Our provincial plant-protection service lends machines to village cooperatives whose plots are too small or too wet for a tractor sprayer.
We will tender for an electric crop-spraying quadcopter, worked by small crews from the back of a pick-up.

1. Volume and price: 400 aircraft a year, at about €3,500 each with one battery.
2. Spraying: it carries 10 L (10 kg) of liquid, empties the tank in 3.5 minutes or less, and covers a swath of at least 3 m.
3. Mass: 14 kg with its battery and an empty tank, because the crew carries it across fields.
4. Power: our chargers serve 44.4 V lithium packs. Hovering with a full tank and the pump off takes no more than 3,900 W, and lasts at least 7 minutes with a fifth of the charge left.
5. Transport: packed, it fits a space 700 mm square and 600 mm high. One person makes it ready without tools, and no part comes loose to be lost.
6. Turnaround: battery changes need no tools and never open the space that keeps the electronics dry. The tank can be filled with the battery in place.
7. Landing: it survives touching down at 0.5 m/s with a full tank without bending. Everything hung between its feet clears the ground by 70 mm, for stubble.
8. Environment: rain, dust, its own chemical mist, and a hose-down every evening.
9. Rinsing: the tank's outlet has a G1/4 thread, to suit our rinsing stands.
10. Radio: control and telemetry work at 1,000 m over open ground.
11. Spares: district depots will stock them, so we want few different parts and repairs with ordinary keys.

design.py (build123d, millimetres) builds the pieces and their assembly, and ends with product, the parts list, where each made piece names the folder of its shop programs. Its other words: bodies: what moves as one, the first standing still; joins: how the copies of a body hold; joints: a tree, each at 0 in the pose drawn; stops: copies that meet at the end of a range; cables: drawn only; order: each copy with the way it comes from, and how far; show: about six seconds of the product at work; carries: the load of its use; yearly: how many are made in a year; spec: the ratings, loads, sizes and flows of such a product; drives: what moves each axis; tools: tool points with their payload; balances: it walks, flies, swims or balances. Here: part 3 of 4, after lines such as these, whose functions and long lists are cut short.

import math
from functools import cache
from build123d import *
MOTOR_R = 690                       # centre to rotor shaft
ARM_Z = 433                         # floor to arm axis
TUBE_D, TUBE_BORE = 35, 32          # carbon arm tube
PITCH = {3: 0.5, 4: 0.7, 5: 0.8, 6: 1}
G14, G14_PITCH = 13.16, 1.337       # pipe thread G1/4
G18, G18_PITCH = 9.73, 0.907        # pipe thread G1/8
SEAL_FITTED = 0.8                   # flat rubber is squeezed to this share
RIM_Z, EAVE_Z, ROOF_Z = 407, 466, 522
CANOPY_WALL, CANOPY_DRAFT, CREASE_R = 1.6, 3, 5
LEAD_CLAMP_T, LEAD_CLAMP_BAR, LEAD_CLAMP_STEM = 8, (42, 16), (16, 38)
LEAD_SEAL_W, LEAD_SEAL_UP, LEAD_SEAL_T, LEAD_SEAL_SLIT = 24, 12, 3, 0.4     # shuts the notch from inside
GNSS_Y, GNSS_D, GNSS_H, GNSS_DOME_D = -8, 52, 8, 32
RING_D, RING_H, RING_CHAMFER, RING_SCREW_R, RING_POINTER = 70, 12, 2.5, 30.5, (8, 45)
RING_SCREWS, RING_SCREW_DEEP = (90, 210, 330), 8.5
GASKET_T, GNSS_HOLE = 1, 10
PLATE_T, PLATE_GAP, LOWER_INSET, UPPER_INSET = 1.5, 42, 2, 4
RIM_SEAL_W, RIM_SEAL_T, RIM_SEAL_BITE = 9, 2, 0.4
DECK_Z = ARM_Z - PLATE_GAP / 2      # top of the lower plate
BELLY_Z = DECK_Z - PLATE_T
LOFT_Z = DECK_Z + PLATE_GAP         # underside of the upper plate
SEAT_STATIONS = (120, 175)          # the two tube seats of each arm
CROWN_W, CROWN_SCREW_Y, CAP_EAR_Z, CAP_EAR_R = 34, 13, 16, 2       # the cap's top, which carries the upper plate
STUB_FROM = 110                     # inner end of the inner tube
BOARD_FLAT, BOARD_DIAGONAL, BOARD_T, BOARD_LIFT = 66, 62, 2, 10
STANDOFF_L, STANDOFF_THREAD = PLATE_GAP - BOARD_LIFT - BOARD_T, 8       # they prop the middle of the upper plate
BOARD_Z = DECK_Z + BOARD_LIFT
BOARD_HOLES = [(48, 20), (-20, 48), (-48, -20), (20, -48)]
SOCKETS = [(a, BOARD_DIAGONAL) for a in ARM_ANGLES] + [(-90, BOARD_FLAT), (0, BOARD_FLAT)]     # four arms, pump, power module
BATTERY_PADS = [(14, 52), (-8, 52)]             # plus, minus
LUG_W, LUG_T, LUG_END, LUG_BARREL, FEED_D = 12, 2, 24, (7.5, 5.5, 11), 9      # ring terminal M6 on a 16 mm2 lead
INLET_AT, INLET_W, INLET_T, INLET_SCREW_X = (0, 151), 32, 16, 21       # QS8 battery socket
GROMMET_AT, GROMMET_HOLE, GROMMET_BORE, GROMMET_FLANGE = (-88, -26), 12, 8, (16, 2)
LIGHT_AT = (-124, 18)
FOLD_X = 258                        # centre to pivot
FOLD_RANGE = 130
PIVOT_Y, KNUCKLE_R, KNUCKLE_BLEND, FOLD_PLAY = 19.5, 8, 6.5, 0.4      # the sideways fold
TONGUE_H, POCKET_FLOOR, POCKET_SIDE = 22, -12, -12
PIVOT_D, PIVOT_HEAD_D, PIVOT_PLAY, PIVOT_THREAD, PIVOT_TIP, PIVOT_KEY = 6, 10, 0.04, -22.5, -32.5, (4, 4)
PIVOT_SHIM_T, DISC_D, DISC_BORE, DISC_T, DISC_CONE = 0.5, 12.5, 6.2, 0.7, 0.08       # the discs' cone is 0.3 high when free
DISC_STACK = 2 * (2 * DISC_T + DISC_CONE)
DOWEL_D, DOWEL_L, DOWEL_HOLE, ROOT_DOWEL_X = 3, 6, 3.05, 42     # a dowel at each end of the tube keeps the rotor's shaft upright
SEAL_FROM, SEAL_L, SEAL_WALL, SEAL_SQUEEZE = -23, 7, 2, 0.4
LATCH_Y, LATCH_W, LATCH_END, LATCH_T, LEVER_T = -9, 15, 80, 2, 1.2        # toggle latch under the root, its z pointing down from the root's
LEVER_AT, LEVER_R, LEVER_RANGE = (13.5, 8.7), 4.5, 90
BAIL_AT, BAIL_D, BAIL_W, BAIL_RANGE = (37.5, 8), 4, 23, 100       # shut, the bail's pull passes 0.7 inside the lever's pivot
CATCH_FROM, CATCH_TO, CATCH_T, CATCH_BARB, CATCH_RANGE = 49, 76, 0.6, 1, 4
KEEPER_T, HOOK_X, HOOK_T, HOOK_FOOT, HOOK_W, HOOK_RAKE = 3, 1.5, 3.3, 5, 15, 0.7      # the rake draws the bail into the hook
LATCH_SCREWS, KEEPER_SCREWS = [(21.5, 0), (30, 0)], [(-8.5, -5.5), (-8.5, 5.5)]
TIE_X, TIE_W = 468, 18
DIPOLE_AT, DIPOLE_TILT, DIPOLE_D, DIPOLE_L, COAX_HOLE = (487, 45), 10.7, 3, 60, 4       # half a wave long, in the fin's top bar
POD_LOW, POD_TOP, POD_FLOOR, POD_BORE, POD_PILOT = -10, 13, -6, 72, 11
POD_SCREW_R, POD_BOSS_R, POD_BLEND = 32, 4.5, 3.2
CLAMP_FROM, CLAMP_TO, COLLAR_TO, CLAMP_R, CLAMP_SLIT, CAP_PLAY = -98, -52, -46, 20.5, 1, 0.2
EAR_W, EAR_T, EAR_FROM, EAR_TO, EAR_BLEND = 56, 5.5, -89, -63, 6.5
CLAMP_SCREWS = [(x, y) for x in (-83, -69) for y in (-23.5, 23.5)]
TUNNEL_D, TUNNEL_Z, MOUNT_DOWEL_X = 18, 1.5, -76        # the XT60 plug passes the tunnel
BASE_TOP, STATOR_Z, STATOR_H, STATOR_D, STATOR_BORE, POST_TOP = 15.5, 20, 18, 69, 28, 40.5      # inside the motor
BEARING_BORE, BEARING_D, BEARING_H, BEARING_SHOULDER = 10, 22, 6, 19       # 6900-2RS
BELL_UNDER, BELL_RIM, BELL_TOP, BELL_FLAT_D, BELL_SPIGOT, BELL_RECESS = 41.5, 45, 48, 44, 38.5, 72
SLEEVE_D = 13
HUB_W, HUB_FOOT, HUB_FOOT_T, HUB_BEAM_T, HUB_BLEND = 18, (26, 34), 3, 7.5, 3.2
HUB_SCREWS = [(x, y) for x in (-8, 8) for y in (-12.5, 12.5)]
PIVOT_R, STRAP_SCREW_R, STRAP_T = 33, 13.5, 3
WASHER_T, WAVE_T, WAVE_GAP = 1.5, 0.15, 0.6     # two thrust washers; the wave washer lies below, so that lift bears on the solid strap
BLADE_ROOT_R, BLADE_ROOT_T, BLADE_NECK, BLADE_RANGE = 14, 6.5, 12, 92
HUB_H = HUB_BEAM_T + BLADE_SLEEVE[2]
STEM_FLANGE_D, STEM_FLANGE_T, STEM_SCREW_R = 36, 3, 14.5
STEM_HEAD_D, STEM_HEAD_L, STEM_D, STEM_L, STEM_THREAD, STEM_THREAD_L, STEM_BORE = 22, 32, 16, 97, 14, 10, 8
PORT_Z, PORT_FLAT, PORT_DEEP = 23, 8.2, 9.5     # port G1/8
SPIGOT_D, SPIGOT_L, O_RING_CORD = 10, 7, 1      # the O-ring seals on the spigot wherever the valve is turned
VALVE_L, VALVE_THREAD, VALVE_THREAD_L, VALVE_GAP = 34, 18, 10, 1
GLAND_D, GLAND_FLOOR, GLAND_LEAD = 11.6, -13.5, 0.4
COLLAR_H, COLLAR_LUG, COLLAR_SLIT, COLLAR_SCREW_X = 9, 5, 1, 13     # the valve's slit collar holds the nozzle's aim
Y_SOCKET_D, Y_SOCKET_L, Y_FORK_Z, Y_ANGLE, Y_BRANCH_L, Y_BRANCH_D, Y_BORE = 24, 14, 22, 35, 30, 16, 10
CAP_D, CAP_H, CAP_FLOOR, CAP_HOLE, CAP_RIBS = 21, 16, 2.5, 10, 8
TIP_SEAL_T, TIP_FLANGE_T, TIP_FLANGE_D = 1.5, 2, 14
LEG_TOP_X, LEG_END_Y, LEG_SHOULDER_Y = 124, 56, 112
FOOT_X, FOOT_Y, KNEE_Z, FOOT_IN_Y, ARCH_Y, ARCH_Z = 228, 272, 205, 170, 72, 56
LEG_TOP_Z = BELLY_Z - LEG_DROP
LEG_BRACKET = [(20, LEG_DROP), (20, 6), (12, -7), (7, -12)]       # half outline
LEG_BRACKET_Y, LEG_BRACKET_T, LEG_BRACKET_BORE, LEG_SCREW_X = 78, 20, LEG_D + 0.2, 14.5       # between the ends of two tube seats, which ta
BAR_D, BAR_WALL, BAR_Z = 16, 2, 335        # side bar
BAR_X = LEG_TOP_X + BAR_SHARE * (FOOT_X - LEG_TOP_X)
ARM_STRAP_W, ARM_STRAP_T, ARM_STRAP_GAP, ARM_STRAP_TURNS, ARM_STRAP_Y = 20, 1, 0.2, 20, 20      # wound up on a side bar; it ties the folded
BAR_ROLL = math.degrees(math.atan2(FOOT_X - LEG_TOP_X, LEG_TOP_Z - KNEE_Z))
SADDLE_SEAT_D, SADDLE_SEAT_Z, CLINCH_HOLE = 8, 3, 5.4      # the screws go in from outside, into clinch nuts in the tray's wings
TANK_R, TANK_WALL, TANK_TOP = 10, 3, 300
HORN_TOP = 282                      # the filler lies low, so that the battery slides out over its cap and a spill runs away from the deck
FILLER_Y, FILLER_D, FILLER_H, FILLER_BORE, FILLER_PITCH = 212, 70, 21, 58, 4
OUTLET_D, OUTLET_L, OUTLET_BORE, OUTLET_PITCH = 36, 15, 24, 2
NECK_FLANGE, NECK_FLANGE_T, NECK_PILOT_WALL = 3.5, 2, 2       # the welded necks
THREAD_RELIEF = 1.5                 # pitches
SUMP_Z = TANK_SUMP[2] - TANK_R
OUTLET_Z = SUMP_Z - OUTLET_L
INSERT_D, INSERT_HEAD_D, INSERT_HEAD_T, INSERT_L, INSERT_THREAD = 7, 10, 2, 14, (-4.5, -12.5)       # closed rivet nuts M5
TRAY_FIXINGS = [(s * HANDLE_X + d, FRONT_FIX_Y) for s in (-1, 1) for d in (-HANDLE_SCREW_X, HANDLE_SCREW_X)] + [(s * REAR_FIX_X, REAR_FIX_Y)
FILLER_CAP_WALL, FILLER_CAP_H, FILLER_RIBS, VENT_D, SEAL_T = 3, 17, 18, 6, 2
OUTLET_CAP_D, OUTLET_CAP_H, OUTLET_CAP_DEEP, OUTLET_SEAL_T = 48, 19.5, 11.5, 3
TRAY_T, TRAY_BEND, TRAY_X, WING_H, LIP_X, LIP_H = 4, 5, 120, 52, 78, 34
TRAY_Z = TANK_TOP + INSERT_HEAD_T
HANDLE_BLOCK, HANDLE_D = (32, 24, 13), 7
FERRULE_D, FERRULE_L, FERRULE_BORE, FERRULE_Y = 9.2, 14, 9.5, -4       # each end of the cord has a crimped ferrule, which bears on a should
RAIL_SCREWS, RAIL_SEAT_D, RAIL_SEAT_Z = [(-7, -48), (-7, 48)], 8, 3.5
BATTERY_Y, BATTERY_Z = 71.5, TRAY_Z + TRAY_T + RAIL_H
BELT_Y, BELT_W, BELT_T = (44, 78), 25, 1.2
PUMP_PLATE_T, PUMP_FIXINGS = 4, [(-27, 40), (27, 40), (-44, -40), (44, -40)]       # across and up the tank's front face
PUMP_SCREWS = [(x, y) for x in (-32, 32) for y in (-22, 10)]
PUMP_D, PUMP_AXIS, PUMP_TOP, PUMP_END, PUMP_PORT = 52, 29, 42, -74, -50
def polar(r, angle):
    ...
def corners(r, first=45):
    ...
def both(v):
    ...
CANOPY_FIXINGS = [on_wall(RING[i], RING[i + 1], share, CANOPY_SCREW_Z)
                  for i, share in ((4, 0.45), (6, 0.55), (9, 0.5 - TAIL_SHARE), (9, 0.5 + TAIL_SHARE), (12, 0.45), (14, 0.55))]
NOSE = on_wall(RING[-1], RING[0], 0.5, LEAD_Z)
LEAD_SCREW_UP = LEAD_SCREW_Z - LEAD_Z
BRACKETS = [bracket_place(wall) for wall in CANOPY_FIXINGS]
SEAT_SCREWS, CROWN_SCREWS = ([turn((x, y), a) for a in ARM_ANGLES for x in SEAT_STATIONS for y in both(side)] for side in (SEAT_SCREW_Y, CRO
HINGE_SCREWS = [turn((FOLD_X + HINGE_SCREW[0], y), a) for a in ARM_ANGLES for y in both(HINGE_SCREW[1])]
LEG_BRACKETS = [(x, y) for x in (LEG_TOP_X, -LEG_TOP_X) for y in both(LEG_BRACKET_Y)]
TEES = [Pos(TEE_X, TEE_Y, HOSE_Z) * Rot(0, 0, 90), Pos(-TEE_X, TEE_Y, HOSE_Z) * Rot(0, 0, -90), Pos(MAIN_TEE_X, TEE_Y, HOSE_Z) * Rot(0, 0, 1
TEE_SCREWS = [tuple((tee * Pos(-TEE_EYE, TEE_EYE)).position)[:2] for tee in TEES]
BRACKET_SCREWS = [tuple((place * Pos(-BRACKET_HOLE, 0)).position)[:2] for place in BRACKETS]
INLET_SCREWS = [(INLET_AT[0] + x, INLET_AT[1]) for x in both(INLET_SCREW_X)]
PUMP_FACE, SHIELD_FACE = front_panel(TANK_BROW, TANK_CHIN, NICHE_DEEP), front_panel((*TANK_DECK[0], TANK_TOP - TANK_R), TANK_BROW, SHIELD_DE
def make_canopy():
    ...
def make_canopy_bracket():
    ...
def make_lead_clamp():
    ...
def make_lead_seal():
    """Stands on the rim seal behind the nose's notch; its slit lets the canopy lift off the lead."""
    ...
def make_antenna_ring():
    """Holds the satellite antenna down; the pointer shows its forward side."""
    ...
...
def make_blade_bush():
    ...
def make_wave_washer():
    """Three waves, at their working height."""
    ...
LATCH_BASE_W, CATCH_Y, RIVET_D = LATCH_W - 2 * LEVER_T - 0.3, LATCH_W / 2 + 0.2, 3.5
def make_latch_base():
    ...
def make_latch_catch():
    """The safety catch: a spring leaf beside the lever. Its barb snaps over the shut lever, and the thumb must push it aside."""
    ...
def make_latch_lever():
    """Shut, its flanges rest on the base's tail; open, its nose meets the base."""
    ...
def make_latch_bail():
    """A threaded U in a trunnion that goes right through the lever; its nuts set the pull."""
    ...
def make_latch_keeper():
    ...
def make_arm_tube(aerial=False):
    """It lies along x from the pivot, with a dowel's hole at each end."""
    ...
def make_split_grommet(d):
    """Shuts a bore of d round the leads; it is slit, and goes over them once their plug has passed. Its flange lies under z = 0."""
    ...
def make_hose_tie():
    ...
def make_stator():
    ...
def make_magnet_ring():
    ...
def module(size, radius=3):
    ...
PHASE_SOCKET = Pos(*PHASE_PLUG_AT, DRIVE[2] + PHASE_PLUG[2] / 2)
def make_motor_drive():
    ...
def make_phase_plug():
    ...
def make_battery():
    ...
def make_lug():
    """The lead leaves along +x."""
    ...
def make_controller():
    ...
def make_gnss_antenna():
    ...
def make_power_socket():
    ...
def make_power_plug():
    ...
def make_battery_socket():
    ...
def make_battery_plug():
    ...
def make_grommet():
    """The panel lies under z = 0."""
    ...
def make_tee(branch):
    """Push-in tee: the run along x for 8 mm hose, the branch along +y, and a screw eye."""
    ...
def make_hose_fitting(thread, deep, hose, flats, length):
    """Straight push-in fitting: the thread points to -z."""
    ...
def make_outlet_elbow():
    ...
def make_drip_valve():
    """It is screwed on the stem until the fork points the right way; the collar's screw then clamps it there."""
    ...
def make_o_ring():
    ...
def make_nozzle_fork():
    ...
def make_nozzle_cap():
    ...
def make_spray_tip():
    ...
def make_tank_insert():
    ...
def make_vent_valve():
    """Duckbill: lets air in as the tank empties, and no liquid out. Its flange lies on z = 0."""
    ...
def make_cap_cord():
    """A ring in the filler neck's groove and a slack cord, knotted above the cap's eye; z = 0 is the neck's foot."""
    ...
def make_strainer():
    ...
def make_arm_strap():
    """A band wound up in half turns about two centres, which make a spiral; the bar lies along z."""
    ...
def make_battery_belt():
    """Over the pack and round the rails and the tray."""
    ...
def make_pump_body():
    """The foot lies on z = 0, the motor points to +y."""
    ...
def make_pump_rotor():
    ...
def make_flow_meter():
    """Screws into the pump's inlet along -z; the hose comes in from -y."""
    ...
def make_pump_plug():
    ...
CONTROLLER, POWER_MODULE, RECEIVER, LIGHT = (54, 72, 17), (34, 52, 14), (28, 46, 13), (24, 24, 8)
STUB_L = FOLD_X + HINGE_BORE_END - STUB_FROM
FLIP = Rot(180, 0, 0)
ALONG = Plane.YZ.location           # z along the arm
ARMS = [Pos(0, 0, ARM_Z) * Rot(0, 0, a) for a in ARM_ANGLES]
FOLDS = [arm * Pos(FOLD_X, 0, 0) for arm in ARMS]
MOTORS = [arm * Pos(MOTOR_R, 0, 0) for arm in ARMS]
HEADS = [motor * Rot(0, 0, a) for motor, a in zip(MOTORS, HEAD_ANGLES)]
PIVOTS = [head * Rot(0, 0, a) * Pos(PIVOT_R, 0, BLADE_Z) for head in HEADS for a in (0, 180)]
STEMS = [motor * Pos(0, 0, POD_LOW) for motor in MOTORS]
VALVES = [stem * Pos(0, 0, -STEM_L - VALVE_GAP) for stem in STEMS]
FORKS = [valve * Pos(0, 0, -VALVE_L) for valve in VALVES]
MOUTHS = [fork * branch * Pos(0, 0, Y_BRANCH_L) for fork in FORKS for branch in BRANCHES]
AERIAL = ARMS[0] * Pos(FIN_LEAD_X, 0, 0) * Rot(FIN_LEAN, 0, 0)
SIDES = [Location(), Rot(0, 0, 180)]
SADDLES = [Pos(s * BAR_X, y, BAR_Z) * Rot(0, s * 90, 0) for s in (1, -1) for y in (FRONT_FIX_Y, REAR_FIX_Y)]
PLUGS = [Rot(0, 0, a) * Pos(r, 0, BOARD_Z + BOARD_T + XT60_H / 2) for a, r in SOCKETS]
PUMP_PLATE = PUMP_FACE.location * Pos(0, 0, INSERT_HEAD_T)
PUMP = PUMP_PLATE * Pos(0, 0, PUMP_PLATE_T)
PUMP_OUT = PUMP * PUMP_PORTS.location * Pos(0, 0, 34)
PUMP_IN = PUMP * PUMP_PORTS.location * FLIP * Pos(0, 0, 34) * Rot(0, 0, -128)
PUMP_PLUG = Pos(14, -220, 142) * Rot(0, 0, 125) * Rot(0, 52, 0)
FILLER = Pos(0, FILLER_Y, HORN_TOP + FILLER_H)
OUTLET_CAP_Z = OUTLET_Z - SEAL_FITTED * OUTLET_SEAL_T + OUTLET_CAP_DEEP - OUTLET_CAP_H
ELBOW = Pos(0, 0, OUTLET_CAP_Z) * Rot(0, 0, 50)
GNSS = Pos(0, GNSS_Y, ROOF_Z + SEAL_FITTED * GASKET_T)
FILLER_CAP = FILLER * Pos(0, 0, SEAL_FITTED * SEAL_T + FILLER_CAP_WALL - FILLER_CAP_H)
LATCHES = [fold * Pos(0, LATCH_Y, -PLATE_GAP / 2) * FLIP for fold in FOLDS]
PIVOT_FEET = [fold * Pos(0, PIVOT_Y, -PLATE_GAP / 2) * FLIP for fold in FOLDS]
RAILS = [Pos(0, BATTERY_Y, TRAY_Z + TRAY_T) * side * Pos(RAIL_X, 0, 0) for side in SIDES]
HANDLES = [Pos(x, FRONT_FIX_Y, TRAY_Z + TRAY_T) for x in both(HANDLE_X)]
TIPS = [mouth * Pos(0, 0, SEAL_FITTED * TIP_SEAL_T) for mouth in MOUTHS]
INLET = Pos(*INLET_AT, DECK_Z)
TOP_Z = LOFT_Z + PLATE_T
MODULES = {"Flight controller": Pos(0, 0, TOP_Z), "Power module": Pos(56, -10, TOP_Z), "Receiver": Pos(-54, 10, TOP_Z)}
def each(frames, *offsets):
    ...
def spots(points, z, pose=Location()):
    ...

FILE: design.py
# Screws: standard, diameter, length, places
SCREWS = {
    "Seat screw": ("ISO7380", 3, 10, spots(SEAT_SCREWS, BELLY_Z, FLIP)),
    "Cap screw": ("ISO4762", 3, 25, spots(SEAT_SCREWS, ARM_Z + CAP_EAR_Z)),
    "Plate screw": ("ISO7380", 3, 8, spots(CROWN_SCREWS + BOARD_HOLES, TOP_Z)),
    "Hinge screw": ("ISO7380", 4, 10, spots(HINGE_SCREWS, BELLY_Z, FLIP) + spots(HINGE_SCREWS, TOP_Z)),
    "Board screw": ("ISO7380", 3, 20, spots(BOARD_HOLES, BELLY_Z, FLIP)),
    "Bracket screw": ("ISO7380", 3, 6, spots(BRACKET_SCREWS + INLET_SCREWS, BELLY_Z, FLIP)),
    "Tee screw": ("TAPPING", 2.9, 9.5, spots(TEE_SCREWS, DECK_Z)),
    "Leg screw": ("ISO7380", 4, 10, spots([(x + d, y) for x, y in LEG_BRACKETS for d in both(LEG_SCREW_X)], DECK_Z)),
    "Leg bolt": ("ISO4762", 4, 35, spots(LEG_BRACKETS, DECK_Z)),
    "Tank screw": ("ISO7380", 5, 16, spots(TRAY_FIXINGS[4:], TRAY_Z + TRAY_T) + each([PUMP], *spots(PUMP_FIXINGS, 0))),
    "Handle screw": ("ISO7380", 5, 30, spots(TRAY_FIXINGS[:4], TRAY_Z + TRAY_T + HANDLE_BLOCK[2])),
    "Pump screw": ("ISO7380", 4, 8, each([PUMP], *spots(PUMP_SCREWS, 3))),
    "Tank clamp screw": ("ISO4762", 4, 20, each(SADDLES, *spots(SADDLE_SCREWS, SADDLE_SEAT_Z))),
    "Rail screw": ("ISO7380", 4, 8, each(RAILS, *spots(RAIL_SCREWS, RAIL_SEAT_Z))),
    "Lug screw": ("ISO7380", 6, 12, spots(BATTERY_PADS, BOARD_Z, FLIP)),
    "Latch screw": ("ISO7380", 4, 8, each(LATCHES, *spots(LATCH_SCREWS, LATCH_T))),
    "Keeper screw": ("ISO7380", 4, 10, each(LATCHES, *spots(KEEPER_SCREWS, KEEPER_T))),
    "Collar screw": ("ISO4762", 3, 12, each(VALVES, Pos(COLLAR_SCREW_X, -COLLAR_LUG, -COLLAR_H / 2) * Rot(90, 0, 0))),
    "Clamp screw": ("ISO4762", 3, 12, each(MOTORS, *spots(CLAMP_SCREWS, EAR_T))),
    "Motor screw": ("ISO7380", 3, 25, each(MOTORS, *spots(corners(POD_SCREW_R), POD_LOW, FLIP))),
    "Stem screw": ("ISO7380", 3, 6, each(STEMS, *spots(corners(STEM_SCREW_R), -STEM_FLANGE_T, FLIP))),
    "Retaining screw": ("ISO7380", 4, 8, each(HEADS, Pos(0, 0, LOW_BEARING_Z - 1) * FLIP)),
    "Hub screw": ("ISO4762", 3, 8, each(HEADS, *spots(HUB_SCREWS, BELL_TOP + HUB_FOOT_T))),
    "Strap screw": ("ISO4762", 4, 12, each(HEADS, *spots([(x, 0) for x in both(STRAP_SCREW_R)], BELL_TOP + HUB_H + STRAP_T))),
    "Blade bolt": ("ISO7380", 5, 20, each(HEADS, *spots([(x, 0) for x in both(PIVOT_R)], BELL_TOP + HUB_H + STRAP_T))),
    "Canopy screw": ("ISO7380", 3, 6, [wall.location for wall in CANOPY_FIXINGS]),
    "Nose screw": ("ISO7380", 3, 16, [NOSE.location * Pos(0, LEAD_SCREW_UP, LEAD_CLAMP_T)]),
    "Antenna screw": ("TAPPING", 2.9, 9.5, each([GNSS], *spots([polar(RING_SCREW_R, a) for a in RING_SCREWS], -SEAL_FITTED * GASKET_T - CANOPY_WALL, FLIP))),
}


def copies(shape, places):
    return [place * shape for place in places]


def screws(name):
    return copies(make_screw(*SCREWS[name][:3]), SCREWS[name][3])


if __name__ == "__main__":
    assembly = Compound(children=[
        Pos(0, 0, BELLY_Z) * make_lower_plate(),  # Lower plate-1
        Pos(0, 0, BELLY_Z - RIM_SEAL_T) * make_rim_seal(),  # Rim seal-1
        Pos(0, 0, LOFT_Z) * make_upper_plate(),  # Upper plate-1
        *copies(make_tube_seat(), each(ARMS, *[Pos(x, 0, 0) * FLIP for x in SEAT_STATIONS])),  # Tube seat
        *copies(make_tube_cap(), each(ARMS, *[Pos(x, 0, 0) for x in SEAT_STATIONS])),  # Tube cap
        *copies(tube(TUBE_D, TUBE_BORE, STUB_L), each(ARMS, Pos(STUB_FROM, 0, 0) * ALONG)),  # Inner tube
        *copies(make_hinge_seat(), FOLDS),  # Hinge seat
        *copies(make_arm_seal(), each(FOLDS, Pos(SEAL_FROM, 0, 0) * ALONG)),  # Arm seal
        *copies(make_split_grommet(TUBE_BORE), each(ARMS, Pos(STUB_FROM, 0, 0) * ALONG)),  # Tube grommet
        *screws("Seat screw"),  # Seat screw
        *screws("Cap screw"),  # Cap screw
        *screws("Plate screw"),  # Plate screw
        *screws("Hinge screw"),  # Hinge screw
        Pos(0, 0, BOARD_Z) * make_distribution_board(),  # Distribution board-1
        *copies(tube(6, 3.2, BOARD_LIFT), spots(BOARD_HOLES, DECK_Z)),  # Board spacer
        *screws("Board screw"),  # Board screw
        *copies(make_standoff(), spots(BOARD_HOLES, BOARD_Z + BOARD_T)),  # Standoff
        *copies(make_power_socket(), PLUGS),  # Power socket
        *copies(make_lug(), spots(BATTERY_PADS, BOARD_Z + BOARD_T, Rot(0, 0, 90))),  # Battery lug
        *screws("Lug screw"),  # Lug screw
        *copies(make_power_plug(), PLUGS),  # Power plug
        INLET * make_battery_socket(),  # Battery socket-1
        Pos(*GROMMET_AT, DECK_Z) * make_grommet(),  # Grommet-1
        MODULES["Flight controller"] * make_controller(),  # Flight controller-1
        MODULES["Power module"] * module(POWER_MODULE),  # Power module-1
        MODULES["Receiver"] * module(RECEIVER),  # Receiver-1
        Pos(*LIGHT_AT, BELLY_Z) * FLIP * module(LIGHT),  # Status light-1
        Location() * make_canopy(),  # Canopy-1
        *copies(make_canopy_bracket(), BRACKETS),  # Canopy bracket
        *screws("Bracket screw"),  # Bracket screw
        *screws("Canopy screw"),  # Canopy screw
        NOSE.location * make_lead_clamp(),  # Lead clamp-1
        NOSE.location * Pos(0, 0, -CANOPY_WALL - LEAD_SEAL_T) * make_lead_seal(),  # Lead seal-1
        *screws("Nose screw"),  # Nose screw
        NOSE.location * Pos(0, LEAD_SCREW_UP, -CANOPY_WALL) * FLIP * make_locknut(3),  # Locknut M3-1
        Pos(0, GNSS_Y, ROOF_Z) * make_antenna_gasket(),  # Antenna gasket-1
        GNSS * make_gnss_antenna(),  # Satellite antenna-1
        GNSS * make_antenna_ring(),  # Antenna ring-1
        *screws("Antenna screw"),  # Antenna screw
        *copies(make_leg_hoop(), SIDES),  # Leg hoop
        *copies(make_side_bar(), each(SIDES, Pos(BAR_X, 0, BAR_Z) * Rot(0, -BAR_ROLL, 0) * Rot(0, 0, 90))),  # Side bar
        *copies(make_leg_bracket(), spots(LEG_BRACKETS, LEG_TOP_Z)),  # Leg bracket
        *screws("Leg screw"),  # Leg screw
        *screws("Leg bolt"),  # Leg bolt
        *copies(make_locknut(4), spots(LEG_BRACKETS, LEG_TOP_Z + LEG_BRACKET[-1][1], FLIP)),  # Locknut M4
        Location() * make_tank(),  # Tank-1
        *copies(make_tank_insert(), spots(TRAY_FIXINGS, TANK_TOP) + each([PUMP_FACE.location], *spots(PUMP_FIXINGS, 0)) + [SHIELD_FACE.location]),  # Tank insert
        Pos(0, FILLER_Y, HORN_TOP) * make_filler_neck(),  # Filler neck-1
        Pos(0, 0, SUMP_Z) * FLIP * make_outlet_neck(),  # Outlet neck-1
        FILLER * make_strainer(),  # Strainer-1
        FILLER * make_filler_seal(),  # Filler seal-1
        FILLER_CAP * make_filler_cap(),  # Filler cap-1
        FILLER_CAP * Pos(0, 0, FILLER_CAP_H) * make_vent_valve(),  # Vent valve-1
        Pos(0, FILLER_Y, HORN_TOP) * make_cap_cord(),  # Cap cord-1
        Pos(0, 0, OUTLET_Z - OUTLET_SEAL_T) * make_outlet_seal(),  # Outlet seal-1
        Pos(0, 0, OUTLET_CAP_Z) * make_outlet_cap(),  # Outlet cap-1
        ELBOW * make_outlet_elbow(),  # Outlet elbow-1
        Pos(0, 0, TRAY_Z) * make_battery_tray(),  # Battery tray-1
        *copies(make_clinch_nut(), each(SADDLES, *spots(SADDLE_SCREWS, -BAR_D / 2 - TRAY_T, FLIP))),  # Clinch nut
        *copies(make_battery_rail(), RAILS),  # Battery rail
        *screws("Rail screw"),  # Rail screw
        *copies(make_handle_block(), HANDLES),  # Handle block
        *copies(tube(FERRULE_D, HANDLE_D - 0.2, FERRULE_L), each(HANDLES, FERRULE_SEAT.location)),  # Cord ferrule
        *screws("Handle screw"),  # Handle screw
        *screws("Tank screw"),  # Tank screw
        *copies(make_tank_clamp(), SADDLES),  # Tank clamp
        *screws("Tank clamp screw"),  # Tank clamp screw
        Pos(BAR_X, ARM_STRAP_Y + ARM_STRAP_W / 2, BAR_Z) * Rot(90, 0, 0) * make_arm_strap(),  # Arm strap-1
        Pos(0, BATTERY_Y, BATTERY_Z) * make_battery(),  # Battery-1
        *copies(make_battery_belt(), spots([(0, y) for y in BELT_Y], BATTERY_Z)),  # Battery belt
        INLET * Pos(0, 0, -PLATE_T) * make_battery_plug(),  # Battery plug-1
        PUMP_PLATE * make_pump_bracket(),  # Pump bracket-1
        PUMP * make_pump_body(),  # Pump body-1
        PUMP * make_pump_rotor(),  # Pump rotor-1
        *screws("Pump screw"),  # Pump screw
        PUMP_IN * make_flow_meter(),  # Flow meter-1
        PUMP_OUT * make_hose_fitting(G14, 7, 8, 17, 44),  # Pump fitting-1
        PUMP_PLUG * make_pump_plug(),  # Pump plug-1
        *copies(make_tee(8), TEES),  # Hose tee
        *screws("Tee screw"),  # Tee screw
        *copies(make_arm_root(), FOLDS),  # Arm root

        *copies(make_pivot_bush(), each(FOLDS, Pos(0, PIVOT_Y, TONGUE_H / 2), Pos(0, PIVOT_Y, -TONGUE_H / 2) * FLIP)),  # Pivot bush
        *copies(make_pivot_screw(), each(FOLDS, Pos(0, PIVOT_Y, 0))),  # Pivot screw
        *copies(tube(12, PIVOT_D + 0.1, PIVOT_SHIM_T), PIVOT_FEET),  # Pivot shim
        *copies(make_disc_springs(), each(PIVOT_FEET, Pos(0, 0, PIVOT_SHIM_T))),  # Disc springs
        *copies(make_locknut(6), each(PIVOT_FEET, Pos(0, 0, PIVOT_SHIM_T + DISC_STACK)) + spots(BATTERY_PADS, BOARD_Z + BOARD_T + LUG_T)),  # Locknut M6
        *copies(make_latch_base(), LATCHES),  # Latch base
        *copies(make_latch_catch(), LATCHES),  # Latch catch
        *copies(make_latch_lever(), LATCHES),  # Latch lever
        *copies(make_latch_bail(), LATCHES),  # Latch bail
        *copies(make_latch_keeper(), LATCHES),  # Latch keeper
        *screws("Latch screw"),  # Latch screw
        *screws("Keeper screw"),  # Keeper screw
        FOLDS[0] * make_arm_tube(aerial=True),  # Antenna tube-1
        *copies(make_arm_tube(), FOLDS[1:]),  # Arm tube
        *copies(make_dowel(), each(ARMS, Pos(FOLD_X + ROOT_DOWEL_X, 0, -PLATE_GAP / 2), Pos(MOTOR_R + MOUNT_DOWEL_X, 0, -CLAMP_R))),  # Tube dowel
        AERIAL * make_antenna_fin(),  # Antenna fin-1
        AERIAL * DIPOLE.location * tube(DIPOLE_D, 1, DIPOLE_L),  # Aerial-1
        *copies(make_hose_tie(), each(ARMS, Pos(TIE_X, 0, 0))),  # Hose tie
        *copies(make_motor_mount(), MOTORS),  # Motor mount
        *copies(make_mount_cap(), MOTORS),  # Mount cap
        *screws("Clamp screw"),  # Clamp screw
        *copies(make_motor_drive(), each(MOTORS, Pos(0, 0, POD_FLOOR))),  # Motor drive
        *copies(make_phase_plug(), each(MOTORS, Pos(0, 0, POD_FLOOR) * PHASE_SOCKET)),  # Phase plug
        *copies(make_split_grommet(TUNNEL_D), each(MOTORS, Pos(CLAMP_TO, 0, TUNNEL_Z) * ALONG)),  # Lead bush
        *copies(make_motor_base(), MOTORS),  # Motor base
        *screws("Motor screw"),  # Motor screw
        *copies(make_stator(), MOTORS),  # Stator
        *copies(tube(BEARING_D, 14.4, BEARING_H), each(MOTORS, Pos(0, 0, LOW_BEARING_Z), Pos(0, 0, TOP_BEARING_Z))),  # Bearing outer ring
        *copies(tube(13.8, BEARING_BORE, BEARING_H), each(HEADS, Pos(0, 0, LOW_BEARING_Z), Pos(0, 0, TOP_BEARING_Z))),  # Bearing inner ring
        *copies(make_bearing_sleeve(), each(HEADS, Pos(0, 0, LOW_BEARING_Z + BEARING_H))),  # Bearing sleeve
        *copies(tube(SLEEVE_D, SLEEVE_BORE, BELL_UNDER - POST_TOP), each(HEADS, Pos(0, 0, POST_TOP))),  # Shim
        *copies(make_motor_shaft(), HEADS),  # Motor shaft
        *copies(make_motor_bell(), HEADS),  # Motor bell
        *copies(make_magnet_ring(), HEADS),  # Magnet ring
        *copies(tube(12, 4.3, 1), each(HEADS, Pos(0, 0, LOW_BEARING_Z - 1))),  # Retaining washer
        *screws("Retaining screw"),  # Retaining screw
        *copies(make_rotor_hub(), each(HEADS, Pos(0, 0, BELL_TOP))),  # Rotor hub
        *screws("Hub screw"),  # Hub screw
        *copies(make_blade_ccw(), PIVOTS[0:2] + PIVOTS[4:6]),  # Blade CCW
        *copies(make_blade_cw(), PIVOTS[2:4] + PIVOTS[6:8]),  # Blade CW
        *copies(make_blade_bush(), PIVOTS),  # Blade bush
        *copies(make_blade_sleeve(), each(PIVOTS, Pos(0, 0, -BLADE_ROOT_T / 2 - WASHER_T - WAVE_GAP))),  # Blade sleeve
        *copies(tube(15, 8.2, WASHER_T), each(PIVOTS, Pos(0, 0, -BLADE_ROOT_T / 2 - WASHER_T), Pos(0, 0, BLADE_ROOT_T / 2))),  # Blade washer
        *copies(make_wave_washer(), each(PIVOTS, Pos(0, 0, -BLADE_ROOT_T / 2 - WASHER_T - WAVE_GAP))),  # Wave washer
        *copies(make_rotor_strap(), each(HEADS, Pos(0, 0, BELL_TOP + HUB_H))),  # Rotor strap
        *screws("Strap screw"),  # Strap screw
        *screws("Blade bolt"),  # Blade bolt
        *copies(make_nozzle_stem(), STEMS),  # Nozzle stem
        *screws("Stem screw"),  # Stem screw
        *copies(make_hose_fitting(G18, 6, 8, 14, 21), each(STEMS, Pos(-PORT_FLAT, 0, -PORT_Z) * Rot(0, -90, 0))),  # Stem fitting
        *copies(make_drip_valve(), VALVES),  # Drip valve
        *copies(make_o_ring(), each(VALVES, Pos(0, 0, GLAND_FLOOR + O_RING_CORD / 2))),  # Stem O-ring
        *screws("Collar screw"),  # Collar screw
        *copies(make_nozzle_fork(), FORKS),  # Nozzle fork
        *copies(tube(Y_BRANCH_D - 0.5, 9, TIP_SEAL_T), MOUTHS),  # Tip seal
        *copies(make_spray_tip(), TIPS),  # Spray tip
        *copies(make_nozzle_cap(), each(TIPS, Pos(0, 0, TIP_FLANGE_T + CAP_FLOOR - CAP_H))),  # Nozzle cap
    ])


# ================================================================ the product
def xyz(v):
    return [round(c, 3) for c in Vector(v)]


def at(frame, x=0, y=0, z=0):
    return xyz((frame * Pos(x, y, z)).position)


def way(frame, x=0, y=0, z=0):
    return xyz((frame * Pos(x, y, z)).position - frame.position)


def of(name, k=0, count=1):
    """The copies of a piece that belong to unit k, where each unit has count of them."""
    return [f"{name}-{k * count + i + 1}" for i in range(count)]


def one(name, k=0):
    return of(name, k)[0]


def every(name):
    return of(name, 0, len(SCREWS[name][3]))


def thread(male, d, pitch, start, end):
    return {"male": male, "d": d, "pitch": pitch, "from": xyz(start), "to": xyz(end)}


def made(name, material, finish, **more):
    return name, {"folder": name.lower().replace(" ", "_"), "material": material, "finish": finish, **more}


def bought(name, title, material, finish, grams, **more):
    return name, {"bought": title, "material": material, "finish": finish, "grams": grams, **more}


def put(names, frame=Location(), towards=(0, 0, 1), travel=60):
    return {"put": [names] if isinstance(names, str) else names, "from": way(frame, *towards), "travel": travel}


def first(name):
    return {"put": [name]}


def group(name, steps):
    return {"group": name, "steps": steps}


def lead(d, finish, *legs):
    """A cable or hose; each leg is a body, a frame, and points with their directions in that frame."""
    return {"d": d, "finish": finish, "through": [[body, at(frame, *p), way(frame, *Vector(heading).normalized())] for body, frame, points in legs for p, heading in points]}


FOUR, WORLD = range(4), Location()
ABOVE, BELOW, OUT, IN = (0, 0, 1), (0, 0, -1), (1, 0, 0), (-1, 0, 0)
ALLOY, BLACK, BRIGHT, MILKY = "aluminium 6061-T6", "#1e1e20 anodised", "aluminium", "#f1efe8 plastic"
ARM_TUBES = ["Antenna tube-1", *of("Arm tube", 0, 3)]
BLADES = of("Blade CCW", 0, 2) + of("Blade CW", 0, 2) + of("Blade CCW", 1, 2) + of("Blade CW", 1, 2)
MOTOR_KIT = "frameless brushless outrunner motor 6918, 140 KV, 36 slots, 42 poles, 44.4 V, 70 A peak"
LATCH_UNIT = "adjustable toggle latch 80 x 30 with safety catch, stainless, 2500 N"
PUMP_UNIT = "diaphragm pump with brushless motor and drive, 44.4 V 150 W, 3.5 L/min, 3.5 bar, IP67"
CARBON = f"carbon fibre tube {TUBE_D} x {TUBE_BORE}, cut to length"
BRIGHT_SCREWS = ("Clamp screw", "Hub screw", "Strap screw", "Handle screw", "Nose screw", "Tank screw", "Pump screw", "Tank clamp screw", "Rail screw", "Lug screw", "Collar screw")

PIECES = dict([
    made("Canopy", "ASA", "#ff8424 plastic"),
    made("Canopy bracket", "stainless steel 304", "stainless steel"),
    made("Lead clamp", "acetal (POM)", "black plastic"),
    made("Antenna ring", "acetal (POM)", "black plastic"),
    made("Antenna gasket", "rubber EPDM", "black rubber"),
    made("Rim seal", "rubber EPDM", "black rubber"), made("Lead seal", "rubber EPDM", "black rubber"),
    made("Lower plate", ALLOY, BLACK), made("Upper plate", ALLOY, BLACK),
    made("Tube seat", ALLOY, BLACK), made("Tube cap", ALLOY, BLACK),
    made("Distribution board", "FR4", "black plastic"),
    made("Hinge seat", ALLOY, BLACK), made("Arm root", ALLOY, BLACK),
    made("Pivot screw", "stainless steel 303", "stainless steel", threads=[thread(True, PIVOT_D, PITCH[PIVOT_D], (0, 0, PIVOT_THREAD), (0, 0, PIVOT_TIP))]),
    made("Arm seal", "rubber EPDM", "black rubber"),
    made("Antenna fin", "ASA", "black plastic"),
    made("Motor mount", ALLOY, BLACK), made("Mount cap", ALLOY, BLACK), made("Motor base", ALLOY, BLACK), made("Motor bell", ALLOY, BLACK),
    made("Motor shaft", "stainless steel 303", "stainless steel"),
    made("Bearing sleeve", "stainless steel 303", "stainless steel"), made("Blade sleeve", "stainless steel 303", "stainless steel"),
    made("Rotor hub", ALLOY, BLACK), made("Rotor strap", ALLOY, BLACK),
    made("Blade CCW", "PA6-GF30", "#3a3a3e plastic"), made("Blade CW", "PA6-GF30", "#3a3a3e plastic"),
    made("Nozzle stem", ALLOY, BLACK, threads=[thread(False, G18, G18_PITCH, (-PORT_FLAT, 0, -PORT_Z), (0, 0, -PORT_Z))]),
    made("Leg hoop", ALLOY, BRIGHT), made("Side bar", "aluminium 6063-T6", BRIGHT),
    made("Leg bracket", ALLOY, BLACK), made("Tank clamp", ALLOY, BLACK),
    made("Tank", "HDPE", MILKY),
    *[made(name, "HDPE", MILKY, threads=[thread(True, d, pitch, (0, 0, NECK_FLANGE_T + THREAD_RELIEF * pitch), (0, 0, length))])
      for name, (d, pitch, _, length) in (("Filler neck", FILLER_NECK), ("Outlet neck", OUTLET_NECK))],
    made("Filler cap", "PP", "white plastic", threads=[thread(False, FILLER_D, FILLER_PITCH, (0, 0, 0), (0, 0, FILLER_CAP_H - FILLER_CAP_WALL - THREAD_RELIEF * FILLER_PITCH))]),
    made("Filler seal", "rubber EPDM", "black rubber"), made("Outlet seal", "rubber EPDM", "black rubber"),
    made("Outlet cap", "HDPE", "white plastic", threads=[thread(False, OUTLET_D, OUTLET_PITCH, (0, 0, OUTLET_CAP_H), (0, 0, OUTLET_CAP_H - OUTLET_CAP_DEEP + THREAD_RELIEF * OUTLET_PITCH))]),
    made("Battery tray", "aluminium 5052-H32", BRIGHT),
    made("Handle block", "acetal (POM)", "black plastic"), made("Battery rail", "acetal (POM)", "black plastic"),
    made("Pump bracket", "aluminium 5052-H32", BLACK),
    bought("Inner tube", CARBON, "carbon fibre", "#242426 plastic", 32),
    *[bought(name, CARBON + " and drilled", "carbon fibre", "#242426 plastic", 83) for name in ("Arm tube", "Antenna tube")],
    ("Tube dowel", {"bought": f"ISO2338 {DOWEL_D}x{DOWEL_L}", "finish": "stainless steel"}),
    bought("Aerial", "sleeve dipole aerial 2.4 GHz, 3 x 60, on 1.4 mm coaxial lead", "brass", "brass", 2),
    bought("Lead bush", "split cable grommet for an 18 mm bore, 10 mm cable, EPDM", "rubber EPDM", "black rubber", 2),
    bought("Tube grommet", "split cable grommet for a 32 mm bore, 10 mm cable, EPDM", "rubber EPDM", "black rubber", 7),
    bought("Latch base", LATCH_UNIT, "stainless steel", "blackened steel", 14),
    bought("Latch catch", LATCH_UNIT, "stainless spring steel 301", "blackened steel", 1.4),
    bought("Latch lever", LATCH_UNIT, "stainless steel", "blackened steel", 17),
    bought("Latch bail", LATCH_UNIT, "stainless steel", "blackened steel", 19),
    bought("Latch keeper", "catch plate 20 x 23 for a toggle latch, stainless, 2500 N", "stainless steel", "blackened steel", 14),
    bought("Stator", MOTOR_KIT, "electrical steel and copper", "copper", 255),
    bought("Magnet ring", MOTOR_KIT, "steel and neodymium", "#28282b paint", 128),
    bought("Motor drive", "potted sensorless speed controller, 12S, 80 A, supply current limited to 60 A, with keyed motor socket, IP67", "epoxy", "black plastic", 50),
    bought("Phase plug", "keyed three-pole motor plug, 3.5 mm bullets, 70 A peak, sealed", "PA6", "yellow plastic", 4),
    ("Bearing outer ring", {"bought": "BEARING 6900"}), ("Bearing inner ring", {"bought": "BEARING 6900"}),
    bought("Shim", "shim ring 10 x 13 x 1, stainless", "stainless steel", "stainless steel", 0.4),
    bought("Retaining washer", "large washer ISO 7093 M4, stainless", "stainless steel", "stainless steel", 0.8),
    bought("Blade washer", "bearing-plastic thrust washer 8 x 15 x 1.5, thickness within 0.05", "acetal", "grey plastic", 0.3),
    bought("Wave washer", "wave spring washer 8 x 14 x 0.15, for 8 mm shaft, 25 N", "stainless spring steel 301", "stainless steel", 0.12, flexible=True),
    bought("Blade bush", "knurled brass bush for moulding in, 8.1 x 11 x 6.5", "brass", "brass", 2.4),
    bought("Pivot bush", "flanged plain bush 6 x 8 x 6, flange 12, bronze", "bronze", "bronze", 1.7),
    bought("Pivot shim", "shim ring DIN 988 6 x 12 x 0.5, stainless", "stainless steel", "stainless steel", 0.3),
    bought("Disc springs", "four disc springs DIN 2093 A, 12.5 x 6.2 x 0.7, stainless, two by two, 1300 N", "stainless spring steel 301", "stainless steel", 2),
    bought("Hose tie", "hook-and-loop tie, 18 wide", "fabric", "black fabric", 2, flexible=True),
    bought("Cord ferrule", "crimped stop ferrule for 7 mm cord, 9.2 x 14, aluminium", "aluminium", "aluminium", 1.1),
    bought("Battery belt", "hook-and-loop battery strap, 25 wide", "fabric", "black fabric", 14, flexible=True),
    bought("Arm strap", "polyester webbing strap 20 x 1, 2.5 m, with sewn end loop and hook-and-loop closure", "fabric", "black fabric", 40, flexible=True),
    bought("Cap cord", "cap keeper for a 65 mm neck groove: split ring with 3 mm cord, 150 long, polyamide", "PA6", "black plastic", 4, flexible=True),
    bought("Battery", "lithium polymer pack 12S 44.4 V 14 Ah 20C, with pull handle, fuse, protection board and thermistor", "lithium polymer", "#202024 plastic", 3700),
    bought("Battery socket", "QS8 anti-spark panel socket with right-angle cups, 180 A, 300 A peak", "PA6", "black plastic", 22,
           threads=[thread(False, 3, PITCH[3], (x, 0, 0), (x, 0, 3)) for x in both(INLET_SCREW_X)]),
    bought("Battery plug", "QS8 anti-spark cable plug, 180 A, 300 A peak", "PA6", "black plastic", 24),
    bought("Battery lug", "bare ring terminal 16 mm2, M6", "copper, tinned", "tin", 4.9),
    bought("Power socket", "XT60PW board socket, 60 A", "PA6", "yellow plastic", 4),
    bought("Power plug", "XT60 cable plug, 60 A", "PA6", "yellow plastic", 4),
    bought("Pump plug", "XT60I cable plug and socket, mated, three poles: plus, minus and signal, 60 A", "PA6", "#f5b020 plastic", 9),
    bought("Flight controller", "spraying flight controller with gyroscopes, accelerometers and barometer, 5 V 3 W", "aluminium", "dark grey paint", 87),
    bought("Power module", "power module 60 V to 5 V 3 A, with fuse and voltage sensing", "aluminium", "black paint", 41),
    bought("Receiver", "radio receiver 2.4 GHz, 12 channels, with telemetry, 5 V", "ABS", "black plastic", 17),
    bought("Status light", "status LED module 5 V 1 W", "PC", "white plastic", 10),
    bought("Satellite antenna", "GNSS antenna with compass, 5 V", "ABS", "#d8d8dc plastic", 35),
    bought("Board spacer", "aluminium round spacer M3 x 10, plain, outside 6", "aluminium", "aluminium", 0.55),
    bought("Standoff", "hexagon standoff M3 x 30, female-female, 5.5 across flats, brass", "brass", "brass", 5.93,
           threads=[thread(False, 3, PITCH[3], (0, 0, end), (0, 0, abs(end - STANDOFF_THREAD))) for end in (0, STANDOFF_L)]),
    bought("Grommet", "rubber grommet for a 12 mm hole, 12 x 8, 1.5 mm panel", "rubber", "black rubber", 0.91, flexible=True),
    bought("Tank insert", "closed-end blind rivet nut M5, stainless, knurled body, flat head on a bonded sealing washer, wall 2 to 4", "stainless steel", "stainless steel", 3.5, set=True,
           threads=[thread(False, 5, PITCH[5], *[(0, 0, z) for z in INSERT_THREAD])]),
    bought("Vent valve", "duckbill vent valve for a 6 mm hole, 3 mm wall, EPDM", "rubber EPDM", "black rubber", 0.3),
    bought("Strainer", "filler strainer basket 58 mm", "PP", "white plastic", 9),
    bought("Outlet elbow", "low acetal hose elbow G1/4 with O-ring, for 12 mm water hose", "acetal", "black plastic", 26, threads=[thread(True, G14, G14_PITCH, (0, 0, 0), (0, 0, 7))]),
    bought("Pump body", PUMP_UNIT, "PA6-GF30", "black plastic", 270,
           threads=[thread(False, G14, G14_PITCH, (s * 34, PUMP_PORT, PUMP_AXIS), (s * 24, PUMP_PORT, PUMP_AXIS)) for s in (1, -1)]),
    bought("Pump rotor", PUMP_UNIT, "steel", "steel", 90),
    bought("Flow meter", "Hall turbine flow meter G1/4, 0.3 to 6 L/min, 5 V", "acetal", "white plastic", 28, threads=[thread(True, G14, G14_PITCH, (0, 0, 0), (0, 0, -8))]),
    bought("Pump fitting", "push-in fitting G1/4, 8 mm tube, long, 10 bar", "acetal", "black plastic", 14, threads=[thread(True, G14, G14_PITCH, (0, 0, 0), (0, 0, -7))]),
    bought("Stem fitting", "push-in fitting G1/8, 8 mm tube, straight, 10 bar", "brass", "nickel", 16.7, threads=[thread(True, G18, G18_PITCH, (0, 0, 0), (0, 0, -6))]),
    bought("Hose tee", "push-in tee, 8 mm tube, with screw eye, 10 bar", "acetal", "black plastic", 10),
    bought("Drip valve", "anti-drip diaphragm check valve with clamp collar, strainer and gasket, M14 to M18, opens at 0.7 bar", "acetal", "black plastic", 25,
           threads=[thread(False, STEM_THREAD, 1.5, (0, 0, 0), (0, 0, -STEM_THREAD_L)), thread(True, VALVE_THREAD, 1.5, (0, 0, -VALVE_L), (0, 0, -VALVE_L - VALVE_THREAD_L)),
                    thread(False, 3, PITCH[3], *[(COLLAR_SCREW_X, y, -COLLAR_H / 2) for y in (COLLAR_SLIT / 2, COLLAR_LUG)])]),
    ("Stem O-ring", {"bought": f"ORING {SPIGOT_D}x{O_RING_CORD}", "material": "rubber FKM"}),
    bought("Nozzle fork", "twin nozzle adapter, 70 degrees, M18 to two M16, 10 bar", "acetal", "black plastic", 14,
           threads=[thread(False, VALVE_THREAD, 1.5, (0, 0, 0), (0, 0, -VALVE_THREAD_L - 1))]
           + [thread(True, Y_BRANCH_D, 1.5, at(b, z=Y_BRANCH_L - 12), at(b, z=Y_BRANCH_L)) for b in BRANCHES]),
    bought("Nozzle cap", "nozzle retaining cap M16", "acetal", "#ff5a2e plastic", 4, threads=[thread(False, Y_BRANCH_D, 1.5, (0, 0, 0), (0, 0, CAP_H - CAP_FLOOR))]),
    bought("Tip seal", "nozzle gasket 9 x 15.5 x 1.5, EPDM", "rubber EPDM", "black rubber", 0.2),
    bought("Spray tip", "keyed flat-fan spray tip 110-01, 0.4 L/min at 3 bar", "acetal", "green plastic", 1),
    *[(f"Locknut M{d}", {"bought": f"ISO10511 M{d}", "finish": "stainless steel"}) for d in (3, 4, 6)],
    ("Clinch nut", {"bought": "CLINCH M4", "finish": "stainless steel"}),
    *[(name, {"bought": f"{kind} {'' if kind == 'TAPPING' else 'M'}{d}x{length}", "finish": "stainless steel" if name in BRIGHT_SCREWS else "blackened steel"})
      for name, (kind, d, length, _) in SCREWS.items()],
])

ON_ARM = {"Arm root": 1, "Pivot bush": 2, "Latch base": 1, "Latch screw": 2, "Tube dowel": 2, "Hose tie": 1, "Motor mount": 1, "Mount cap": 1, "Clamp screw": 4, "Motor drive": 1,
          "Phase plug": 1, "Lead bush": 1, "Motor base": 1, "Motor screw": 4, "Stator": 1, "Bearing outer ring": 2, "Nozzle stem": 1, "Stem screw": 4, "Stem fitting": 1,
          "Drip valve": 1, "Stem O-ring": 1, "Collar screw": 1, "Nozzle fork": 1, "Tip seal": 2, "Spray tip": 2, "Nozzle cap": 2}
ON_ROTOR = {"Motor shaft": 1, "Bearing inner ring": 2, "Bearing sleeve": 1, "Shim": 1, "Motor bell": 1, "Magnet ring": 1, "Retaining washer": 1, "Retaining screw": 1,
            "Rotor hub": 1, "Hub screw": 4, "Blade sleeve": 2, "Blade washer": 4, "Wave washer": 2, "Rotor strap": 1, "Strap screw": 2, "Blade bolt": 2}
BODIES = {"frame": ["Lower plate-1"], "pump rotor": ["Pump rotor-1"]}
JOINS = [["Aerial-1", "Antenna fin-1", "glue"], ["Antenna fin-1", "Antenna tube-1", "glue"], ["Grommet-1", "Lower plate-1", "snap"], ["Vent valve-1", "Filler cap-1", "snap"]]
JOINS += [["Rim seal-1", "Lower plate-1", "glue"], ["Lead seal-1", "Canopy-1", "glue"]] + [[nut, "Battery tray-1", "press"] for nut in of("Clinch nut", 0, 8)]
JOINS += [[one(name), "Upper plate-1", "glue"] for name in MODULES] + [["Status light-1", "Lower plate-1", "glue"]]
JOINS += [["Battery plug-1", "Battery socket-1", "press"]] + [[one("Power plug", k), one("Power socket", k), "press"] for k in range(len(SOCKETS))]
JOINS += [[one("Phase plug", k), one("Motor drive", k), "press"] for k in FOUR]
JOINS += [[socket, "Distribution board-1", "solder"] for socket in of("Power socket", 0, len(SOCKETS))]
JOINS += [[neck, "Tank-1", "weld"] for neck in ("Filler neck-1", "Outlet neck-1")]      # spin-welded
JOINS += [[insert, "Tank-1", "stake"] for insert in of("Tank insert", 0, 11)]
JOINS += [[belt, held, "tie"] for belt in of("Battery belt", 0, 2) for held in ("Battery-1", "Battery tray-1")] + [[one("Hose tie", k), ARM_TUBES[k], "tie"] for k in FOUR]
JOINS += [["Cap cord-1", "Filler neck-1", "tie"], ["Cap cord-1", "Filler cap-1", "tie"], ["Arm strap-1", "Side bar-1", "tie"]]
JOINS += [[one("Side bar", k), one("Leg hoop", k), "weld"] for k in (0, 1)]     # TIG
JOINS += [[one("Tank clamp", k), one("Side bar", k // 2), "clamp"] for k in FOUR] + [["Battery tray-1", bar, "clamp"] for bar in of("Side bar", 0, 2)]
LOCKED = {"Seat screw": of("Tube seat", 0, 8), "Cap screw": of("Tube seat", 0, 8), "Hinge screw": 2 * of("Hinge seat", 0, 4), "Board screw": of("Standoff", 0, 4),
          "Plate screw": sorted(2 * of("Tube cap", 0, 8)) + of("Standoff", 0, 4), "Leg screw": of("Leg bracket", 0, 4), "Tank clamp screw": of("Clinch nut", 0, 8),
          "Latch screw": of("Arm root", 0, 4), "Keeper screw": of("Hinge seat", 0, 4), "Rail screw": ["Battery tray-1"],
          "Pump screw": ["Pump bracket-1"], "Clamp screw": of("Motor mount", 0, 4), "Stem screw": of("Motor mount", 0, 4), "Motor screw": of("Motor base", 0, 4),
          "Bracket screw": of("Canopy bracket", 0, 6) + 2 * ["Battery socket-1"], "Canopy screw": of("Canopy bracket", 0, 6),
          "Handle screw": of("Tank insert", 0, 4), "Tank screw": of("Tank insert", 0, 10)[4:],
          "Retaining screw": of("Motor shaft", 0, 4), "Hub screw": of("Motor bell", 0, 4), "Strap screw": of("Rotor hub", 0, 4), "Blade bolt": of("Rotor hub", 0, 4)}
JOINS += [[screw, tapped[i * len(tapped) // len(every(name))], "glue"] for name, tapped in LOCKED.items() for i, screw in enumerate(every(name))]
JOINTS = [{"name": "pump", "type": "hinge", "on": "frame", "moves": "pump rotor", "at": at(PUMP, z=PUMP_AXIS), "axis": way(PUMP, y=1)}]
DRIVES = [{"joint": "pump", "by": ["Pump body-1", "Pump rotor-1"], "rated": 0.2, "peak": 0.4, "speed": 21000}]
STOPS = []
for k in FOUR:
    n = k + 1
    BODIES[f"arm {n}"] = [ARM_TUBES[k]] + [c for name, count in ON_ARM.items() for c in of(name, k, count)] + ["Antenna fin-1", "Aerial-1"] * (k == 0)
    BODIES[f"rotor {n}"] = [c for name, count in ON_ROTOR.items() for c in of(name, k, count)]
    BODIES.update({f"latch {n}": of("Latch lever", k), f"bail {n}": of("Latch bail", k), f"catch {n}": of("Latch catch", k)})
    JOINS += [[one("Inner tube", k), one("Hinge seat", k), "glue"], [ARM_TUBES[k], one("Arm root", k), "glue"], [one("Arm seal", k), one("Hinge seat", k), "glue"],
              [one("Mount cap", k), ARM_TUBES[k], "clamp"], [one("Motor mount", k), ARM_TUBES[k], "clamp"],
              [one("Motor drive", k), one("Motor mount", k), "glue"], [one("Lead bush", k), one("Motor mount", k), "press"], [one("Stator", k), one("Motor base", k), "glue"],
              [one("Magnet ring", k), one("Motor bell", k), "glue"], [one("Motor shaft", k), one("Motor bell", k), "press"]]
    root_dowel, mount_dowel = of("Tube dowel", k, 2)
    JOINS += [[root_dowel, one("Arm root", k), "glue"], [mount_dowel, one("Motor mount", k), "press"], [one("Tube grommet", k), one("Inner tube", k), "press"],
              [one("Drip valve", k), one("Nozzle stem", k), "clamp"]]
    JOINS += [[half, one("Inner tube", k), "clamp"] for half in of("Tube seat", k, 2) + of("Tube cap", k, 2)]
    JOINS += [[c, one("Arm root", k), "press"] for c in of("Pivot bush", k, 2)] + [[c, one("Motor base", k), "glue"] for c in of("Bearing outer ring", k, 2)]
    unlatched = {name: value for m in (n, n % 4 + 1) for name, value in ((f"latch {m}", LEVER_RANGE), (f"bail {m}", BAIL_RANGE))}
    JOINTS += [
        {"name": f"catch {n}", "type": "hinge", "on": f"arm {n}", "moves": f"catch {n}", "at": at(LATCHES[k], CATCH_FROM, CATCH_Y + CATCH_T / 2, LATCH_T), "axis": way(LATCHES[k], z=1),
         "range": [0, CATCH_RANGE], "flexes": one("Latch catch", k)},
        # The bail swings off the keeper as the lever opens
        {"name": f"latch {n}", "type": "hinge", "on": f"arm {n}", "moves": f"latch {n}", "at": at(LATCHES[k], LEVER_AT[0], 0, LEVER_AT[1]), "axis": way(LATCHES[k], y=-1),
         "range": [0, LEVER_RANGE], "after": {f"catch {n}": CATCH_RANGE, f"bail {n}": BAIL_RANGE}, "holds_by": [one("Latch catch", k), one("Latch lever", k)]},
        {"name": f"bail {n}", "type": "hinge", "on": f"latch {n}", "moves": f"bail {n}", "at": at(LATCHES[k], BAIL_AT[0], 0, BAIL_AT[1]), "axis": way(LATCHES[k], y=1), "slack": True},
        # An arm goes fully home once the next one has swung out of its way
        {"name": f"fold {n}", "type": "hinge", "on": "frame", "moves": f"arm {n}", "at": at(FOLDS[k], y=PIVOT_Y), "axis": ABOVE, "range": [0, FOLD_RANGE],
         "after": {**unlatched, f"fold {n % 4 + 1}": 90}, "holds_by": [of("Pivot bush", k, 2)[1], one("Hinge seat", k)]},
        {"name": f"rotor {n}", "type": "hinge", "on": f"arm {n}", "moves": f"rotor {n}", "at": at(MOTORS[k], z=BELL_TOP), "axis": BELOW if k % 2 else ABOVE}]
    DRIVES.append({"joint": f"rotor {n}", "by": [one("Stator", k), one("Magnet ring", k)], "rated": 2.4, "peak": 4.7, "speed": 29400})
    STOPS += [{"joint": f"fold {n}", "at": end, "between": [one("Arm root", k), one("Hinge seat", k)]} for end in (0, FOLD_RANGE)]
    STOPS += [{"joint": f"latch {n}", "at": end, "between": [one("Latch lever", k), one("Latch base", k)]} for end in (0, LEVER_RANGE)]
    for i in (2 * k, 2 * k + 1):
        name = f"blade {i + 1}"
        BODIES[name] = [BLADES[i], one("Blade bush", i)]
        JOINS.append([BLADES[i], one("Blade bush", i), "overmould"])
        JOINTS.append({"name": name, "type": "hinge", "on": f"rotor {n}", "moves": name, "at": at(PIVOTS[i]), "axis": ABOVE, "range": both(BLADE_RANGE),
                       "holds_by": [of("Blade washer", i, 2)[0], BLADES[i]]})
        STOPS += [{"joint": name, "at": end, "between": [BLADES[i], one("Rotor hub", k)]} for end in both(BLADE_RANGE)]


def arm_steps(k):
    arm, n = ARMS[k], k + 1
    rings = [[outer, inner] for outer, inner in zip(of("Bearing outer ring", k, 2), of("Bearing inner ring", k, 2))]
    bell = group(f"bell {n}", [first(one("Motor bell", k)), put(one("Motor shaft", k)), put(one("Magnet ring", k), towards=BELOW), put(one("Shim", k), towards=BELOW)])
    motor = group(f"motor {n}", [first(one("Motor base", k)), put(rings[0], towards=BELOW), put(one("Bearing sleeve", k)), put(rings[1]), put(one("Stator", k)),
                                 bell, put(f"@bell {n}"), put(one("Retaining washer", k), towards=BELOW), put(one("Retaining screw", k), towards=BELOW)])
    nozzle = [first(one("Nozzle fork", k))] + [put(one(name, i), MOUTHS[i], travel=25) for i in (2 * k, 2 * k + 1) for name in ("Tip seal", "Spray tip", "Nozzle cap")]
    root_dowel, mount_dowel = of("Tube dowel", k, 2)
    boom = [first(one("Arm root", k)), put(of("Pivot bush", k, 2)[0]), put(of("Pivot bush", k, 2)[1], towards=BELOW), put(ARM_TUBES[k], arm, OUT, 100),
            put(root_dowel, towards=BELOW, travel=15)]
    # The drive's leads and their plug go out through the tunnel and on through the tube; the motor is plugged in while it lies beside the pod
    steps = [first(one("Motor mount", k)), put(mount_dowel, towards=BELOW, travel=15), put(one("Motor drive", k)), put(one("Lead bush", k), arm, IN, 70),
             {"put": of("Phase plug", k), "path": [way(arm, y=-8), [0, 0, 40]]}, motor, put(f"@motor {n}"), put(of("Motor screw", k, 4), towards=BELOW),
             put(one("Nozzle stem", k), towards=BELOW), put(of("Stem screw", k, 4), towards=BELOW, travel=20), put(one("Stem fitting", k), arm, IN, 20), put(one("Stem O-ring", k), towards=BELOW),
             put(one("Drip valve", k), towards=BELOW), group(f"nozzle {n}", nozzle), put(f"@nozzle {n}", towards=BELOW), put(one("Collar screw", k), arm, (0, -1, 0), 20),
             group(f"boom {n}", boom), put(f"@boom {n}"), put(one("Mount cap", k)), put(of("Clamp screw", k, 4))]
    fin = [group("fin", [first("Antenna fin-1"), put("Aerial-1", AERIAL * DIPOLE.location, travel=80)]), put("@fin", AERIAL)]
    return [group(f"arm set {n}", steps + fin * (k == 0)), put(f"@arm set {n}", arm, OUT), put(one("Pivot screw", k)),
            *[put(one(name, k), towards=BELOW, travel=15) for name in ("Pivot shim", "Disc springs", "Locknut M6")],
            put(one("Latch keeper", k), towards=BELOW, travel=25), put(of("Keeper screw", k, 2), towards=BELOW, travel=25),
            {"put": [one(name, k) for name in ("Latch base", "Latch catch", "Latch lever", "Latch bail")], "path": [way(arm, x=-2.3), [0, 0, -30]]},
            put(of("Latch screw", k, 2), towards=BELOW, travel=25),
            {"put": of("Hose tie", k), "in_place": "tied"}, {"put": of("Tube grommet", k), "path": [way(arm, x=-10), [0, 0, 60]]}]


def rotor_steps(k):
    washers, blades = of("Blade washer", k, 4), [2 * k, 2 * k + 1]
    return [put(one("Rotor hub", k)), put(of("Hub screw", k, 4)), put(of("Blade sleeve", k, 2)), put(of("Wave washer", k, 2)), put(washers[0::2]),
            *[step for i in blades for step in (group(f"moulding {i + 1}", [first(one("Blade bush", i)), put(BLADES[i])]), put(f"@moulding {i + 1}"))],
            put(washers[1::2]), put(one("Rotor strap", k)), put(of("Strap screw", k, 2)), put(of("Blade bolt", k, 2))]


ORDER = [first("Lower plate-1"), put("Rim seal-1", towards=BELOW), put(of("Tube seat", 0, 8)), put(every("Seat screw"), towards=BELOW)]
for k in FOUR:
    ORDER += [group(f"stub {k + 1}", [first(one("Hinge seat", k)), put(one("Inner tube", k), ARMS[k], IN), put(one("Arm seal", k), ARMS[k], IN, 170)]), put(f"@stub {k + 1}")]
ORDER += [put(of("Hinge screw", 0, 8), towards=BELOW), put(of("Board spacer", 0, 4)),
          group("board", [first("Distribution board-1"), put(of("Power socket", 0, 6)), put(every("Lug screw"), towards=BELOW), put(of("Battery lug", 0, 2)), put(of("Locknut M6", 2, 2))]),
          put("@board"), put(every("Board screw"), towards=BELOW), put(of("Standoff", 0, 4)),
          put(of("Canopy bracket", 0, 6)), put("Battery socket-1"), put(every("Bracket screw"), towards=BELOW), put("Grommet-1"), put("Status light-1", towards=BELOW),
          put(of("Hose tee", 0, 3), towards=BELOW), put(every("Tee screw"))]
for k in (0, 1):
    brackets = of("Leg bracket", k, 2)
    ORDER += [group(f"leg {k + 1}", [first(one("Leg hoop", k)), put(one("Side bar", k), Rot(0, 0, 180 * k), (FOOT_X - LEG_TOP_X, 0, KNEE_Z - LEG_TOP_Z)),
                                     put(brackets[0], towards=(0, 1, 0), travel=40), put(brackets[1], towards=(0, -1, 0), travel=40)]), put(f"@leg {k + 1}", towards=BELOW)]
ORDER += [put(every("Leg screw")), put(every("Leg bolt")), put(of("Locknut M4", 0, 4), towards=BELOW, travel=15),
          group("tank set", [
              first("Tank-1"), put("Filler neck-1"), put("Outlet neck-1", towards=BELOW), put(of("Tank insert", 0, 6)), put(of("Tank insert", 0, 10)[6:], PUMP),
              put("Tank insert-11", SHIELD_FACE.location), put("Outlet seal-1", towards=BELOW), put("Outlet cap-1", towards=BELOW),
              put("Outlet elbow-1", towards=BELOW), group("tray", [first("Battery tray-1"), *[put(of("Clinch nut", k, 2), SADDLES[k], BELOW, 15) for k in FOUR]]), put("@tray"),
              put(of("Handle block", 0, 2)), put(of("Cord ferrule", 0, 2), towards=(0, 1, 0), travel=20),
              put(every("Handle screw")), put(every("Tank screw")[:2]), put(of("Battery rail", 0, 2)), put(every("Rail screw")),
              put("Pump bracket-1", PUMP), put(every("Tank screw")[2:], PUMP), put(["Pump body-1", "Pump rotor-1"], PUMP), put(every("Pump screw"), PUMP),
              put("Flow meter-1", PUMP_IN), put("Pump fitting-1", PUMP_OUT)]),
          put("@tank set", towards=BELOW, travel=380)]
for k in FOUR:
    ORDER += [put(one("Tank clamp", k), SADDLES[k], travel=25), put(of("Tank clamp screw", k, 2), SADDLES[k], travel=30)]
ORDER += [put(of("Tube cap", 0, 8)), put(every("Cap screw"))] + [step for k in FOUR for step in arm_steps(k)]
ORDER += [put(one("Power plug", k), plug, OUT, 12) for k, plug in enumerate(PLUGS)]
ORDER += [put("Upper plate-1"), put(every("Plate screw")), put(of("Hinge screw", 1, 8)), put([one(name) for name in MODULES])]
ORDER += [step for k in FOUR for step in rotor_steps(k)]
